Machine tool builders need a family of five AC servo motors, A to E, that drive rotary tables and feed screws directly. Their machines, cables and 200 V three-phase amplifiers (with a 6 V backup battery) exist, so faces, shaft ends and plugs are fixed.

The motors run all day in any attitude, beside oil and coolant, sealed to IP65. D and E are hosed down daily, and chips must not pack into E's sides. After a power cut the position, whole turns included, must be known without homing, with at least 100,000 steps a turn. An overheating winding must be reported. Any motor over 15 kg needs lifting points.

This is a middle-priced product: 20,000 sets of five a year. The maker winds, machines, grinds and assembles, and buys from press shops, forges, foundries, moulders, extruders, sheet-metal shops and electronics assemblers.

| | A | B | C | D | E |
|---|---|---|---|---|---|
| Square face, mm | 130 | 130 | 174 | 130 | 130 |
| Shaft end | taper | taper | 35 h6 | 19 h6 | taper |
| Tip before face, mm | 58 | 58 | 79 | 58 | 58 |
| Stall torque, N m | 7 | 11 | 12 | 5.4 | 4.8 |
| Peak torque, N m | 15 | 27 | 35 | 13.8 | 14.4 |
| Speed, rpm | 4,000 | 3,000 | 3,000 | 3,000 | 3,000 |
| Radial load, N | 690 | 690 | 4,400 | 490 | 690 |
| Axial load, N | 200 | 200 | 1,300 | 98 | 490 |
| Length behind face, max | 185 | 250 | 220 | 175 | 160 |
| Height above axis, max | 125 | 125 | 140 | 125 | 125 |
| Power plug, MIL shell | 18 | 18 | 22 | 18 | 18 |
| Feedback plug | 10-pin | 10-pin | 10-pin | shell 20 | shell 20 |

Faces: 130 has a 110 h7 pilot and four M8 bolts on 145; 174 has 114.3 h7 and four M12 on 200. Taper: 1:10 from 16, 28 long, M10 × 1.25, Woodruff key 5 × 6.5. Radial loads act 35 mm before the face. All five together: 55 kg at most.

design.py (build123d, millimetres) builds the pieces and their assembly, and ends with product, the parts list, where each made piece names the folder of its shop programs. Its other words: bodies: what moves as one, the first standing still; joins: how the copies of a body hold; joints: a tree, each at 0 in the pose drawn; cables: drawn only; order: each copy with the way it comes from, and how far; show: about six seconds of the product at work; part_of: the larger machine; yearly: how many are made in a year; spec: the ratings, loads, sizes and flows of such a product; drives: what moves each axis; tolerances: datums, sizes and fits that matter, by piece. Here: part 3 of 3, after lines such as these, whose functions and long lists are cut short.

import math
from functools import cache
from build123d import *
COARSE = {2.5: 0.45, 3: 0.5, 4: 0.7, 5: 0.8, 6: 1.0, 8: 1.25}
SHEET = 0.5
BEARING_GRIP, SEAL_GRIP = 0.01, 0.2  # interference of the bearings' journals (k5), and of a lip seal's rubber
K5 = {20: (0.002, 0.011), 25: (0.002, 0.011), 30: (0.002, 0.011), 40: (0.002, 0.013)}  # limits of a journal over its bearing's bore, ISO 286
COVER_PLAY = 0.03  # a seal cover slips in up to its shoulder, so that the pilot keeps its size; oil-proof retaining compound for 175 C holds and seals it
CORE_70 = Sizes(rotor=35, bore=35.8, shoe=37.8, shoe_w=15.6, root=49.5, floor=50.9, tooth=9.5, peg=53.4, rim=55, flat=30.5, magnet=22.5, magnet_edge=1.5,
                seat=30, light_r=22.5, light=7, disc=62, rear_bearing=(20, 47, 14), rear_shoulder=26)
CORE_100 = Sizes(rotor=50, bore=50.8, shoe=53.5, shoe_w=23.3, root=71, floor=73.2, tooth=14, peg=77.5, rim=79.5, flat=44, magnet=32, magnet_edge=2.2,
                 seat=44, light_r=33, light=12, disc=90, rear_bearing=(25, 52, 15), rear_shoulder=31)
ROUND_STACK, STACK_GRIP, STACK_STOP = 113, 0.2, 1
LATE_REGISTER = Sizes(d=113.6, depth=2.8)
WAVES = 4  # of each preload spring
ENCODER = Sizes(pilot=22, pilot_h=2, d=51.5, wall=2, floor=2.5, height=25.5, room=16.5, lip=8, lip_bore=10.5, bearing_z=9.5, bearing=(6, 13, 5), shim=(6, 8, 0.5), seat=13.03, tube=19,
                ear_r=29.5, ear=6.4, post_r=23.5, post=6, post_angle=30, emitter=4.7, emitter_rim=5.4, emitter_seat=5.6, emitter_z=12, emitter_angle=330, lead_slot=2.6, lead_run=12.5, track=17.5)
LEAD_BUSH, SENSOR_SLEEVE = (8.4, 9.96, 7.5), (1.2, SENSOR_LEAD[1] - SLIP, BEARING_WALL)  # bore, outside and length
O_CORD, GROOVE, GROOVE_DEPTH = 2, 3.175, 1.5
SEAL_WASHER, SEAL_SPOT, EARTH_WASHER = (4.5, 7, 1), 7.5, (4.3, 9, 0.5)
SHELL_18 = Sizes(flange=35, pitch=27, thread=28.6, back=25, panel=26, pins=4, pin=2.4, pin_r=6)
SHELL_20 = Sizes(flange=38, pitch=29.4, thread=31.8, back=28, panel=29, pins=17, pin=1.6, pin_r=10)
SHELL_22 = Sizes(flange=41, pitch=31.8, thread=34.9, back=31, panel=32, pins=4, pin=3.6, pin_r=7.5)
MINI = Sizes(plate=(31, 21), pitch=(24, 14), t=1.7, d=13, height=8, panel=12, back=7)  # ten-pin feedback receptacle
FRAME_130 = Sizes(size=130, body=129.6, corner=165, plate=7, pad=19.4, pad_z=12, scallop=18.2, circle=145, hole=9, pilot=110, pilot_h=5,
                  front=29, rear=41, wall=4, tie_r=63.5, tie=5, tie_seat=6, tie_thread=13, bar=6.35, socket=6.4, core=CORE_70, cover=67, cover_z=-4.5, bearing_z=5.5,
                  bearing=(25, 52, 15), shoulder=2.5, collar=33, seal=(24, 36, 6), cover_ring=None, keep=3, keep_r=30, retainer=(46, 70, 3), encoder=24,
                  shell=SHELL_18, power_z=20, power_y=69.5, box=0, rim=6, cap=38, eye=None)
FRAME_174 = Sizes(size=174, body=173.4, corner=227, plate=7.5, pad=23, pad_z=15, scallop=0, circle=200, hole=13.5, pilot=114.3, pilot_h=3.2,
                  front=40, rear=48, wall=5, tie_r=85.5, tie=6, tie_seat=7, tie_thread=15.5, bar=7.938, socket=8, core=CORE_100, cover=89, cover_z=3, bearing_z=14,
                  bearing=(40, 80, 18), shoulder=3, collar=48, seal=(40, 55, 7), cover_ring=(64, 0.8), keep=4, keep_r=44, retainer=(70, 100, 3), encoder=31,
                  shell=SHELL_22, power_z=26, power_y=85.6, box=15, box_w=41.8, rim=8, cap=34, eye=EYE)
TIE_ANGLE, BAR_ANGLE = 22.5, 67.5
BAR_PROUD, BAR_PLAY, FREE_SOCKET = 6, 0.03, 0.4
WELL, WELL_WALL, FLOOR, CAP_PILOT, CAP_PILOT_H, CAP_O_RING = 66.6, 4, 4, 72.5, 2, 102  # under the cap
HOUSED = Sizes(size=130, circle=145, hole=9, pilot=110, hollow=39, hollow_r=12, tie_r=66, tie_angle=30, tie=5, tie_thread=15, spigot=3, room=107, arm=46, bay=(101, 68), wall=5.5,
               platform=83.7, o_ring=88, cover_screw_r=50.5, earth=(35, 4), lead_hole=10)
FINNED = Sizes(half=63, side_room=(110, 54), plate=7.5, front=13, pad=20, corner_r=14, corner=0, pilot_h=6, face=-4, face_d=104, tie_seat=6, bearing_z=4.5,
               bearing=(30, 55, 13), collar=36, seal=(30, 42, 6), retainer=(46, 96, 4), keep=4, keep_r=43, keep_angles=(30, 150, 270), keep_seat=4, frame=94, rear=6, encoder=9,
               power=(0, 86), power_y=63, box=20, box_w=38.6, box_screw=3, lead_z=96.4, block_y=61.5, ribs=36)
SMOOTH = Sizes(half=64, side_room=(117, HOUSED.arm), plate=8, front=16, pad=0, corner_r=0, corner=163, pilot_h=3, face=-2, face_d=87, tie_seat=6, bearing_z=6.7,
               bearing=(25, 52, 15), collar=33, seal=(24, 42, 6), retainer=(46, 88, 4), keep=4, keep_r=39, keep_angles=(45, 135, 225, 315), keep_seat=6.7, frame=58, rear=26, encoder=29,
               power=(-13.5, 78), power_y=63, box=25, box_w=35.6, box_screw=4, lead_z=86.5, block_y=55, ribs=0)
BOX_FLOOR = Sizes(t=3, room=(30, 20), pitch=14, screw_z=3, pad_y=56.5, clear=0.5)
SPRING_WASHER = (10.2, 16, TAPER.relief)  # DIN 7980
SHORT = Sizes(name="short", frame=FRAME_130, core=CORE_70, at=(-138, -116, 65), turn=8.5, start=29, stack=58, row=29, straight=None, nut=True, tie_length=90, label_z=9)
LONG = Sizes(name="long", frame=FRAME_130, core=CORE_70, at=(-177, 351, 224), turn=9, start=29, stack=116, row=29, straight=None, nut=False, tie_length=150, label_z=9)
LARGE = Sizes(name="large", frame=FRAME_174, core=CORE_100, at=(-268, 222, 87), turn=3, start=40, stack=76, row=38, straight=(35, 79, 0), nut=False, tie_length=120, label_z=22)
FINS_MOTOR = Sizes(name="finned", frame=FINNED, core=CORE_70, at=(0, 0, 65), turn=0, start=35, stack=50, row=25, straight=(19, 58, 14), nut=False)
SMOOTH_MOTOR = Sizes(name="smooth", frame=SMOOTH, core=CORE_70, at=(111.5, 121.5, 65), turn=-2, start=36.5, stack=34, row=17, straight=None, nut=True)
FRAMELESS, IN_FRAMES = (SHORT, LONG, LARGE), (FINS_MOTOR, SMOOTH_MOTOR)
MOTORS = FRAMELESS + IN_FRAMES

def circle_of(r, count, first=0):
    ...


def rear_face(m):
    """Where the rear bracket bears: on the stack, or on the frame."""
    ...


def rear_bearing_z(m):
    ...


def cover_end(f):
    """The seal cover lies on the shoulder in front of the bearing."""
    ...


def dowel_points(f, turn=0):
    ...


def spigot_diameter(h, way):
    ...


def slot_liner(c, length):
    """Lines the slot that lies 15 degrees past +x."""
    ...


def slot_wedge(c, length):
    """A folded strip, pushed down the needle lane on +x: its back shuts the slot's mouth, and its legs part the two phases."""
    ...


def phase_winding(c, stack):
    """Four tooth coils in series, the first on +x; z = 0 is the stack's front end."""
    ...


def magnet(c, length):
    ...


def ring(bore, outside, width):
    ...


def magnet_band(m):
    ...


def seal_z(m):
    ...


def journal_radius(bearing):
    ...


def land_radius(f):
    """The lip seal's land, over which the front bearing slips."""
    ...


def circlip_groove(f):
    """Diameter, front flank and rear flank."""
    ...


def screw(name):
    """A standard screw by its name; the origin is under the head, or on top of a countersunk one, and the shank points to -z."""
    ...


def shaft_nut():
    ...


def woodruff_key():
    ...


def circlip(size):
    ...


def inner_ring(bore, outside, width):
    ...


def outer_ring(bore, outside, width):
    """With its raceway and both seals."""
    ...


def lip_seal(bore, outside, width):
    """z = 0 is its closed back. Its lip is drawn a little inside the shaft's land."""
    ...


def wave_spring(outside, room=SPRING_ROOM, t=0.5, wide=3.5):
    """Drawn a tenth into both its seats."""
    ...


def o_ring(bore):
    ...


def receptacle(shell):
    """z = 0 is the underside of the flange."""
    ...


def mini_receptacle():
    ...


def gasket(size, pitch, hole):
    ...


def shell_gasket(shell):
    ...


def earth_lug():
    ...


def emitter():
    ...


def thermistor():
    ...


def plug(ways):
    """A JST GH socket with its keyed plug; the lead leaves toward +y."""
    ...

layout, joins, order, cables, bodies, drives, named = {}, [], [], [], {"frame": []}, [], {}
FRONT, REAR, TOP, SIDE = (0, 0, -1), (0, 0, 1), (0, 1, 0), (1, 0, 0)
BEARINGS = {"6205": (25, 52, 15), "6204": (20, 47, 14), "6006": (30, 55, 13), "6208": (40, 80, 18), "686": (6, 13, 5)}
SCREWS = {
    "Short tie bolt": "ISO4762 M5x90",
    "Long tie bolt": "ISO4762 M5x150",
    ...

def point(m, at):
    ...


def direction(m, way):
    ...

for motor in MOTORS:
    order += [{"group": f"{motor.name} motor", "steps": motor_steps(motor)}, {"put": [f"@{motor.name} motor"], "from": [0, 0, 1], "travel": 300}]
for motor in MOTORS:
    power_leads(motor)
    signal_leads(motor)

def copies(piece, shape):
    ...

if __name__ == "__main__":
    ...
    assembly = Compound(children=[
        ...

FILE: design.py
        *copies("Phase coils 34", phase_winding(SMOOTH_MOTOR.core, SMOOTH_MOTOR.stack)),  # Phase coils 34
        *copies("Slot liner 34", slot_liner(SMOOTH_MOTOR.core, SMOOTH_MOTOR.stack)),  # Slot liner 34
        *copies("Slot wedge 34", slot_wedge(SMOOTH_MOTOR.core, SMOOTH_MOTOR.stack)),  # Slot wedge 34
        *copies("Magnet band 34", magnet_band(SMOOTH_MOTOR)),  # Magnet band 34
        *copies("Magnet 17", magnet(SMOOTH_MOTOR.core, SMOOTH_MOTOR.row)),  # Magnet 17
        *copies("Bearing 6205 inner ring", inner_ring(*BEARINGS["6205"])),  # Bearing 6205 inner ring
        *copies("Bearing 6205 outer ring", outer_ring(*BEARINGS["6205"])),  # Bearing 6205 outer ring
        *copies("Bearing 6204 inner ring", inner_ring(*BEARINGS["6204"])),  # Bearing 6204 inner ring
        *copies("Bearing 6204 outer ring", outer_ring(*BEARINGS["6204"])),  # Bearing 6204 outer ring
        *copies("Bearing 6006 inner ring", inner_ring(*BEARINGS["6006"])),  # Bearing 6006 inner ring
        *copies("Bearing 6006 outer ring", outer_ring(*BEARINGS["6006"])),  # Bearing 6006 outer ring
        *copies("Bearing 6208 inner ring", inner_ring(*BEARINGS["6208"])),  # Bearing 6208 inner ring
        *copies("Bearing 6208 outer ring", outer_ring(*BEARINGS["6208"])),  # Bearing 6208 outer ring
        *copies("Bearing 686 inner ring", inner_ring(*BEARINGS["686"])),  # Bearing 686 inner ring
        *copies("Bearing 686 outer ring", outer_ring(*BEARINGS["686"])),  # Bearing 686 outer ring
        *copies("Lip seal 24x36", lip_seal(*FRAME_130.seal)),  # Lip seal 24x36
        *copies("Lip seal 40x55", lip_seal(*FRAME_174.seal)),  # Lip seal 40x55
        *copies("Lip seal 30x42", lip_seal(*FINNED.seal)),  # Lip seal 30x42
        *copies("Lip seal 24x42", lip_seal(*SMOOTH.seal)),  # Lip seal 24x42
        *copies("Wave spring 47", wave_spring(CORE_70.rear_bearing[1])),  # Wave spring 47
        *copies("Wave spring 52", wave_spring(CORE_100.rear_bearing[1])),  # Wave spring 52
        *copies("Wave spring 13", wave_spring(ENCODER.bearing[1], ENCODER.shim[2], 0.15, 0.9)),  # Wave spring 13
        *copies("Encoder shim", ring(*ENCODER.shim)),  # Encoder shim
        *copies("Circlip 25", circlip(25)),  # Circlip 25
        *copies("Circlip 30", circlip(30)),  # Circlip 30
        *copies("Circlip 40", circlip(40)),  # Circlip 40
        *copies("O-ring 102", o_ring(CAP_O_RING)),  # O-ring 102
        *copies("O-ring 88", o_ring(HOUSED.o_ring)),  # O-ring 88
        *copies("Power receptacle 18", receptacle(SHELL_18)),  # Power receptacle 18
        *copies("Power receptacle 22", receptacle(SHELL_22)),  # Power receptacle 22
        *copies("Finned power receptacle", receptacle(SHELL_18)),  # Finned power receptacle
        *copies("Smooth power receptacle", receptacle(SHELL_18)),  # Smooth power receptacle
        *copies("Finned feedback receptacle", receptacle(SHELL_20)),  # Finned feedback receptacle
        *copies("Smooth feedback receptacle", receptacle(SHELL_20)),  # Smooth feedback receptacle
        *copies("Feedback receptacle", mini_receptacle()),  # Feedback receptacle
        *copies("Receptacle gasket 35", shell_gasket(SHELL_18)),  # Receptacle gasket 35
        *copies("Receptacle gasket 38", shell_gasket(SHELL_20)),  # Receptacle gasket 38
        *copies("Receptacle gasket 41", shell_gasket(SHELL_22)),  # Receptacle gasket 41
        *copies("Feedback gasket", gasket(MINI.plate, MINI.pitch, MINI.panel)),  # Feedback gasket
        *copies("Power lead grommet", ring(*LEAD_BUSH)),  # Power lead grommet
        *copies("Box floor grommet", ring(*LEAD_BUSH[:2], LEAD_BUSH[2] + BOX_FLOOR.t + 0.5)),  # Box floor grommet
        *copies("Thermistor lead grommet", ring(*SENSOR_SLEEVE)),  # Thermistor lead grommet
        *copies("Earth lug", earth_lug()),  # Earth lug
        *copies("Earth washer", ring(*EARTH_WASHER)),  # Earth washer
        *copies("Cap screw seal", ring(*SEAL_WASHER)),  # Cap screw seal
        *copies("Shield screw seal", ring(*SEAL_WASHER)),  # Shield screw seal
        *copies("Thermistor", thermistor()),  # Thermistor
        *copies("Encoder emitter", emitter()),  # Encoder emitter
        *copies("Feedback plug", plug(6)),  # Feedback plug
        *copies("Thermistor plug", plug(2)),  # Thermistor plug
        *copies("Emitter plug", plug(2)),  # Emitter plug
        *copies("Woodruff key", woodruff_key()),  # Woodruff key
        *copies("Shaft washer", ring(*SPRING_WASHER)),  # Shaft washer
        *copies("Shaft nut", shaft_nut()),  # Shaft nut
        *copies("Short tie bolt", screw(SCREWS["Short tie bolt"])),  # Short tie bolt
        *copies("Long tie bolt", screw(SCREWS["Long tie bolt"])),  # Long tie bolt
        *copies("Large tie bolt", screw(SCREWS["Large tie bolt"])),  # Large tie bolt
        *copies("Frame screw", screw(SCREWS["Frame screw"])),  # Frame screw
        *copies("Finned rear screw", screw(SCREWS["Finned rear screw"])),  # Finned rear screw
        *copies("Smooth rear screw", screw(SCREWS["Smooth rear screw"])),  # Smooth rear screw
        *copies("Retainer screw 130", screw(SCREWS["Retainer screw 130"])),  # Retainer screw 130
        *copies("Retainer screw 174", screw(SCREWS["Retainer screw 174"])),  # Retainer screw 174
        *copies("Shield screw", screw(SCREWS["Shield screw"])),  # Shield screw
        *copies("Cap screw", screw(SCREWS["Cap screw"])),  # Cap screw
        *copies("Cover screw", screw(SCREWS["Cover screw"])),  # Cover screw
        *copies("Receptacle screw", screw(SCREWS["Receptacle screw"])),  # Receptacle screw
        *copies("Large box screw", screw(SCREWS["Large box screw"])),  # Large box screw
        *copies("Finned box screw", screw(SCREWS["Finned box screw"])),  # Finned box screw
        *copies("Smooth box screw", screw(SCREWS["Smooth box screw"])),  # Smooth box screw
        *copies("Bright receptacle screw", screw(SCREWS["Bright receptacle screw"])),  # Bright receptacle screw
        *copies("Feedback screw", screw(SCREWS["Feedback screw"])),  # Feedback screw
        *copies("Earth screw", screw(SCREWS["Earth screw"])),  # Earth screw
        *copies("Encoder screw", screw(SCREWS["Encoder screw"])),  # Encoder screw
        *copies("Board screw", screw(SCREWS["Board screw"])),  # Board screw
    ])

DIE_CAST, EXTRUDED, BAR, MOULDED = "aluminium A380", "aluminium 6063-T6", "aluminium 6061-T6", "PBT-GF30 V0"
SILICON_STEEL, SHAFT_STEEL = "electrical steel M400-50A", "alloy steel 42CrMo4"
COUPLING_PLASTIC = "PPSU"
RED, YELLOW = "#e23a44 plastic", "#f6dc14 plastic"
MADE = {
    "Front bracket 130": (DIE_CAST, "aluminium"),
    "Front bracket 174": (DIE_CAST, "aluminium"),
    "Finned front bracket": (DIE_CAST, "aluminium"),
    "Smooth front bracket": (DIE_CAST, "aluminium"),
    "Rear bracket 130": (DIE_CAST, "black paint"),
    "Rear bracket 174": (DIE_CAST, "black paint"),
    "Finned rear bracket": (DIE_CAST, "black paint"),
    "Smooth rear bracket": (DIE_CAST, "black paint"),
    "Finned frame": (EXTRUDED, "black paint"),
    "Smooth frame": (EXTRUDED, "black paint"),
    "Finned encoder cover": (DIE_CAST, "black paint"),
    "Smooth encoder cover": (DIE_CAST, "black paint"),
    "Large terminal box": (DIE_CAST, "black paint"),
    "Finned terminal box": (DIE_CAST, "black paint"),
    "Smooth terminal box": (DIE_CAST, "black paint"),
    "Cap 130": (MOULDED, RED),
    "Cap 174": (MOULDED, RED),
    "Seal cover 130": (BAR, "black paint"),
    "Seal cover 174": (BAR, "black paint"),
    "Stator lamination 130": (SILICON_STEEL, "black paint"),
    "Stator lamination 174": (SILICON_STEEL, "black paint"),
    "Round stator lamination": (SILICON_STEEL, "steel"),
    "Short stack bar": ("mild steel S235", "steel"),
    "Long stack bar": ("mild steel S235", "steel"),
    "Large stack bar": ("mild steel S235", "steel"),
    "Coil insulator 70": (MOULDED, "#e8e2d0 plastic"),
    "Coil insulator 100": (MOULDED, "#e8e2d0 plastic"),
    "Lead guard 70": (MOULDED, "#e8e2d0 plastic"),
    "Lead guard 100": (MOULDED, "#e8e2d0 plastic"),
    "Rotor lamination 70": (SILICON_STEEL, "steel"),
    "Rotor lamination 100": (SILICON_STEEL, "steel"),
    "Rotor end disc 70": (BAR, "aluminium"),
    "Rotor end disc 100": (BAR, "aluminium"),
    "Short shaft": (SHAFT_STEEL, "steel"),
    "Long shaft": (SHAFT_STEEL, "steel"),
    "Large shaft": (SHAFT_STEEL, "steel"),
    "Finned shaft": (SHAFT_STEEL, "steel"),
    "Smooth shaft": (SHAFT_STEEL, "steel"),
    "Bearing retainer 130": ("steel DC01", "zinc steel"),
    "Bearing retainer 174": ("steel DC01", "zinc steel"),
    "Finned bearing retainer": ("mild steel S235", "zinc steel"),
    "Smooth bearing retainer": ("mild steel S235", "zinc steel"),
    "Encoder base": (DIE_CAST, "aluminium"),
    "Encoder spindle": ("stainless steel 303", "stainless steel"),
    "Encoder coupling": (COUPLING_PLASTIC, "white plastic"),
    "Encoder board": ("FR4", "green plastic"),
    "Rating plate": ("PET", YELLOW),
    "Code label": ("PET", YELLOW),
    "Type plate": ("PET", "white plastic"),
}
pieces = {name: {"folder": name.lower().replace(" ", "_"), "material": material, "finish": finish} for name, (material, finish) in MADE.items()}
pieces["Bright seal cover"] = {**pieces["Seal cover 130"], "finish": "#c9ccd2 paint"}
pieces |= {name: {"bought": size, "finish": "blackened steel" if size.startswith(("ISO4762", "ISO10642", "TAPPING")) and "Bright" not in name else "zinc steel"} for name, size in SCREWS.items()}
pieces["Finned rear screw"]["finish"] = "zinc steel"


def bought(name, what, material, finish, **more):
    pieces[name] = {"bought": what, "material": material, "finish": finish, **more}


# Turns, strands and wire of a tooth coil, and the grams of a phase's four coils. The needle lays one strand in each pass, 1.0 at most;
# the copper fills 50 to 60% of a coil, which is under 40% of the slot.
# They give 0.68, 0.91, 0.95, 0.88 and 0.82 N m/A, need 175 V at most for half the stall torque at top speed, and lose 85, 89, 43, 67 and 88 W at stall, hot
WINDINGS = {SHORT: (24, 2, 0.95, 200), LONG: (16, 3, 0.95, 340), LARGE: (17, 5, 1.0, 520), FINS_MOTOR: (36, 2, 0.75, 170), SMOOTH_MOTOR: (50, 1, 0.9, 135)}
for motor, (count, strands, wire, grams) in WINDINGS.items():
    bought(f"Phase coils {motor.stack}", f"enamelled copper winding wire {strands} x {wire} mm class H, four coils of {count} turns", "copper", "copper", grams=grams)
    bought(f"Slot liner {motor.stack}", f"aramid slot liner 0.25 x {motor.stack}", "PET", "#e9dfb8 plastic")
    bought(f"Slot wedge {motor.stack}", f"aramid slot wedge and phase separator, folded, 0.25 x {motor.stack}", "PET", "#e9dfb8 plastic")
    bought(f"Magnet band {motor.stack}", "glass-fibre banding tape 0.2, resin-rich", "PET", "#d9c98a plastic")
    bought(f"Magnet {motor.row}", f"neodymium magnet N38SH, crowned, {motor.core.magnet} x {motor.row}", "steel", "nickel")
# The rotor's bearings have clearance C3, for their press fit and the warm shaft
for number, kind, grams in (("6205", "2RS C3", 128), ("6204", "2RS C3", 106), ("6006", "2RS C3", 115), ("6208", "2RS C3", 370), ("686", "2RS", 2.7)):
    for which in ("inner", "outer"):
        bought(f"Bearing {number} {which} ring", "deep-groove ball bearing {}-{}, {} x {} x {}".format(number, kind, *BEARINGS[number]), "bearing steel 100Cr6", "steel", grams=grams / 2)
for seal_size in (FRAME_130.seal, FRAME_174.seal, FINNED.seal, SMOOTH.seal):
    bought("Lip seal {}x{}".format(*seal_size), "radial shaft lip seal {} x {} x {} NBR".format(*seal_size), "rubber NBR", "black rubber")
for outside, free in ((47, 4.1), (52, 4.8)):
    bought(f"Wave spring {outside}", f"bearing preload wave spring {outside}, 150 N, {WAVES} waves, free height {free}", "spring steel", "blackened steel", flexible=True)
bought("Wave spring 13", f"bearing preload wave spring 13, 8 N, {WAVES} waves, free height 0.8", "spring steel", "blackened steel", flexible=True)
bought("Turn counter magnet", "neodymium ring magnet N35SH 12 x 8.1 x 1, magnetised across", "steel", "nickel")
bought("Encoder shim", "bearing shim 6 x 8 x 0.5", "steel", "steel")
bought("Code disc", "chrome-on-glass nonius code disc, 39 across, 1024 lines, for iC-PN3924", "glass", "clear")
for size, what in {25: "circlip DIN 471 25 x 1.2", 30: "inverted circlip AV 30 x 1.5", 40: "circlip DIN 471 40 x 1.75"}.items():
    bought(f"Circlip {size}", what, "spring steel", "blackened steel", flexible=True)
for bore in (CAP_O_RING, HOUSED.o_ring):
    pieces[f"O-ring {bore}"] = {"bought": f"ORING {bore}x{O_CORD}"}

for shell_size in (SHELL_18, SHELL_20, SHELL_22):
    bought(f"Receptacle gasket {shell_size.flange}", f"receptacle flange gasket {shell_size.flange} x 1", "rubber NBR", "black rubber")
bought("Feedback gasket", "receptacle flange gasket 31 x 21 x 1", "rubber NBR", "black rubber")
for name, what, finish, grams in (("Power receptacle 18", "MS3102A18-10P power receptacle, 4 pins, 23 A 500 V", "#46464a paint", 35),
                                  ("Power receptacle 22", "MS3102A22-22P power receptacle, 4 pins, 46 A 500 V", "#46464a paint", 55),
                                  ("Finned power receptacle", "MS3102A18-10P power receptacle, 4 pins, 23 A 500 V", "#77767a paint", 35),
                                  ("Smooth power receptacle", "MS3102A18-10P power receptacle, 4 pins, 23 A 500 V", "nickel", 35),
                                  ("Finned feedback receptacle", "MS3102A20-29P signal receptacle, 17 pins", "#77786c paint", 45),
                                  ("Smooth feedback receptacle", "MS3102A20-29P signal receptacle, 17 pins", "#303036 paint", 45),
                                  ("Feedback receptacle", "JN2AS10 sealed signal receptacle, 10 pins", "#38383c paint", 8)):
    bought(name, what, "zinc", finish, grams=grams)
bought("Long tie bolt", "hexagon socket tie bolt M5 x 150, class 12.9", "bolt steel 23MnB4", "blackened steel",
       threads=[{"male": True, "d": 5, "pitch": COARSE[5], "from": [0, 0, 22 - LONG.tie_length], "to": [0, 0, -LONG.tie_length]}])
bought("Power lead grommet", "silicone grommet sleeve 10 x 8.4", "silicone", "black rubber")
bought("Box floor grommet", "silicone grommet sleeve 10 x 8.4, 11 long", "silicone", "black rubber")
bought("Thermistor lead grommet", "split silicone grommet 6.6 x 1.2", "silicone", "black rubber")
bought("Earth lug", "crimp ring terminal M4", "copper", "zinc steel")
pieces["Earth washer"] = {"bought": "DIN137 M4", "finish": "zinc steel"}
for name in ("Cap screw seal", "Shield screw seal"):
    bought(name, "bonded seal washer M4, 4.5 x 7 x 1, steel with an NBR lip", "steel", "blackened steel")
bought("Thermistor", "NTC thermistor 10k, sleeved, to 180 C", "PET", "#2f5fa8 plastic")
bought("Encoder emitter", "infrared LED 850 nm with lens, TO-46, 20 mA, with leads", "steel", "brass")
bought("Feedback plug", "JST GH connector, 6 ways, keyed", "PA6", "#ece6d2 plastic", grams=0.5)
for name in ("Thermistor plug", "Emitter plug"):
    bought(name, "JST GH connector, 2 ways, keyed", "PA6", "#ece6d2 plastic", grams=0.2)
bought("Woodruff key", "Woodruff key DIN 6888 5 x 6.5", "steel C45", "steel")
bought("Shaft washer", "spring lock washer DIN 7980 M10", "spring steel", "zinc steel")
pieces["Shaft nut"] = {"bought": "ISO4032 M10x1.25", "finish": "zinc steel"}

# Stall torque, peak torque in N m, and rpm
RATINGS = {SHORT: (7, 15, 4000), LONG: (11, 27, 3000), LARGE: (12, 35, 3000), FINS_MOTOR: (5.4, 13.8, 3000), SMOOTH_MOTOR: (4.8, 14.4, 3000)}
# The large motor's are limit loads, with a static safety of 2.8 in the front bearing; run steadily at 3000 rpm, it lasts 630 h under 4400 N and 19,000 h under 1400 N
SHAFT_LOADS = {SHORT: (690, 200), LONG: (690, 200), LARGE: (4400, 1300), FINS_MOTOR: (490, 98), SMOOTH_MOTOR: (690, 490)}  # N across and along the shaft end


def fits(face, register, *features):
    """Datums, and the turned or ground features (diameter, z, size) that run true to them."""
    return {"general": "ISO 2768-mK", "datums": [face, register],
            "features": [{"at": [0, 0, z], "d": d, "size": size, "position": 0.04, "ra": 0.8} for d, z, size in features]}


def closely(at, d, size, position):
    return {"at": list(at), "d": d, "size": size, "position": position}


def journal_fit(bearing, z):
    """A journal with the limits of k5, counted from its size as drawn."""
    return 2 * journal_radius(bearing), z, [round(limit - BEARING_GRIP, 3) for limit in K5[bearing[0]]]


tolerances = {}
for motor in MOTORS:
    f, c, title = motor.frame, motor.core, motor.name.capitalize()
    pilot, front_z, rear_z = getattr(f, "pilot", HOUSED.pilot), f.bearing_z + f.bearing[2] / 2, rear_bearing_z(motor) + c.rear_bearing[2] / 2
    front, rear = (f"Front bracket {f.size}", f"Rear bracket {f.size}") if motor in FRAMELESS else (f"{title} front bracket", f"{title} rear bracket")
    tolerances[front] = fits([pilot / 2 + 5, 0, 0], [pilot / 2, 0, -1], (pilot, -1, "h7"), (f.bearing[1], front_z, "H7"),
                             (f.cover, cover_end(f) - 2, "H7") if motor in FRAMELESS else (spigot_diameter(f, 1), f.front + 1, "js7"))
    tolerances[rear] = fits([(f.body / 2 if motor in FRAMELESS else f.half) - 2, 0, 0], [c.rear_bearing[1] / 2, 0, rear_z - rear_face(motor)],
                            (c.rear_bearing[1], rear_z - rear_face(motor), "H7"), (ENCODER.pilot, f.encoder - 1, "H7"), *[(spigot_diameter(f, -1), -1, "js7")] * (motor in IN_FRAMES))
    tolerances[f"{title} shaft"] = fits([f.collar / 2 - 1, 0, f.bearing_z + f.bearing[2]], [journal_radius(f.bearing), 0, front_z],
                                        journal_fit(f.bearing, front_z), journal_fit(c.rear_bearing, rear_z), (2 * land_radius(f), seal_z(motor) + f.seal[2] / 2, "h7"))
    if motor.straight:  # for a hub bored H7
        end_d, tip, step = motor.straight
        tolerances[f"{title} shaft"]["features"].append(closely((0, 0, -(tip + step) / 2), end_d, "h6", 0.02))
    groove, flank, _ = circlip_groove(f)
    tolerances[f"{title} shaft"]["features"].append({"at": [groove / 2 + 0.3, 0, flank], "place": 0.03})
    if motor in FRAMELESS:
        for name, z in ((front, f.front - 3), (rear, 3)):
            tolerances[name]["features"] += [closely((x, y, z), f.socket, "H7", 0.03) for x, y in dowel_points(f)]
        tolerances[f"Stator lamination {f.size}"] = {"general": "ISO 2768-fH", "datums": [[c.rim + 2, 0, 0], [c.bore, 0, SHEET / 2]],
                                                    "features": [closely((x, y, SHEET / 2), f.bar + BAR_PLAY, "H10", 0.03) for x, y in circle_of(f.tie_r, 4, BAR_ANGLE)]}
        register = f.cover - COVER_PLAY
        tolerances[f"Seal cover {f.size}"] = fits([register / 2 - 2, 0, cover_end(f) - f.cover_z], [register / 2, 0, 3], (register, 3, "h7"), (f.seal[1], 3, "H8"))
    else:
        tolerances[f"{title} frame"] = fits([0, f.half - 3, f.frame], [ROUND_STACK / 2, 0, f.frame - 10], (ROUND_STACK, f.frame - 10, "H7"), (ROUND_STACK, 2, "H7"))
tolerances["Smooth frame"]["features"].append(closely((0, 0, SMOOTH.frame - LATE_REGISTER.depth / 2), LATE_REGISTER.d, "H7", 0.04))
tolerances["Round stator lamination"] = {"general": "ISO 2768-fH", "datums": [[CORE_70.rim, 5, 0], [CORE_70.bore, 0, SHEET / 2]],
                                         "features": [closely((0, 0, SHEET / 2), ROUND_STACK + STACK_GRIP, [-0.02, 0.09], 0.04)]}

product = {
    "name": "Industrial AC servo motors, set of five",
    "yearly": 20000,
    "pieces": pieces,
    "bodies": bodies,
    "joins": joins,
    "joints": [{"name": f"{m.name} shaft", "type": "hinge", "on": "frame", "moves": f"{m.name} rotor", "at": point(m, (0, 0, 0)), "axis": direction(m, FRONT)} for m in MOTORS],
    "drives": [{"joint": f"{m.name} shaft", "by": [named[m.name, "phases"][0], named[m.name, "magnet"]], "rated": rated, "peak": peak, "speed": 6 * rpm, "brake": False}
               for m, (rated, peak, rpm) in RATINGS.items()],
    "tolerances": tolerances,
    "cables": cables,
    "order": order,
    "show": [{"move": {f"{m.name} shaft": 720 for m in MOTORS}, "seconds": 2.5}, {"move": {f"{m.name} shaft": 630 for m in MOTORS}, "seconds": 1},
             {"move": {f"{m.name} shaft": 0 for m in MOTORS}, "seconds": 2.5}],
    "part_of": "machine tool",
    "spec": {"grams": 50000, "volts": 200, "watts": 7700, "ip": 65, "rpm": 3000,
             "mates": [[named[m.name, "flange"][0], f"PCD {getattr(m.frame, 'circle', HOUSED.circle)}"] for m in MOTORS],
             "loads": [{"joint": f"{m.name} shaft", "newton_metres": RATINGS[m][1]} for m in MOTORS]
             + [{"on": named[m.name, "shaft"], "newtons": newtons, "way": direction(m, way), "at": point(m, (0, 0, -35))}
                for m in MOTORS for newtons, way in zip(SHAFT_LOADS[m], ((0, -1, 0), REAR))]},
}
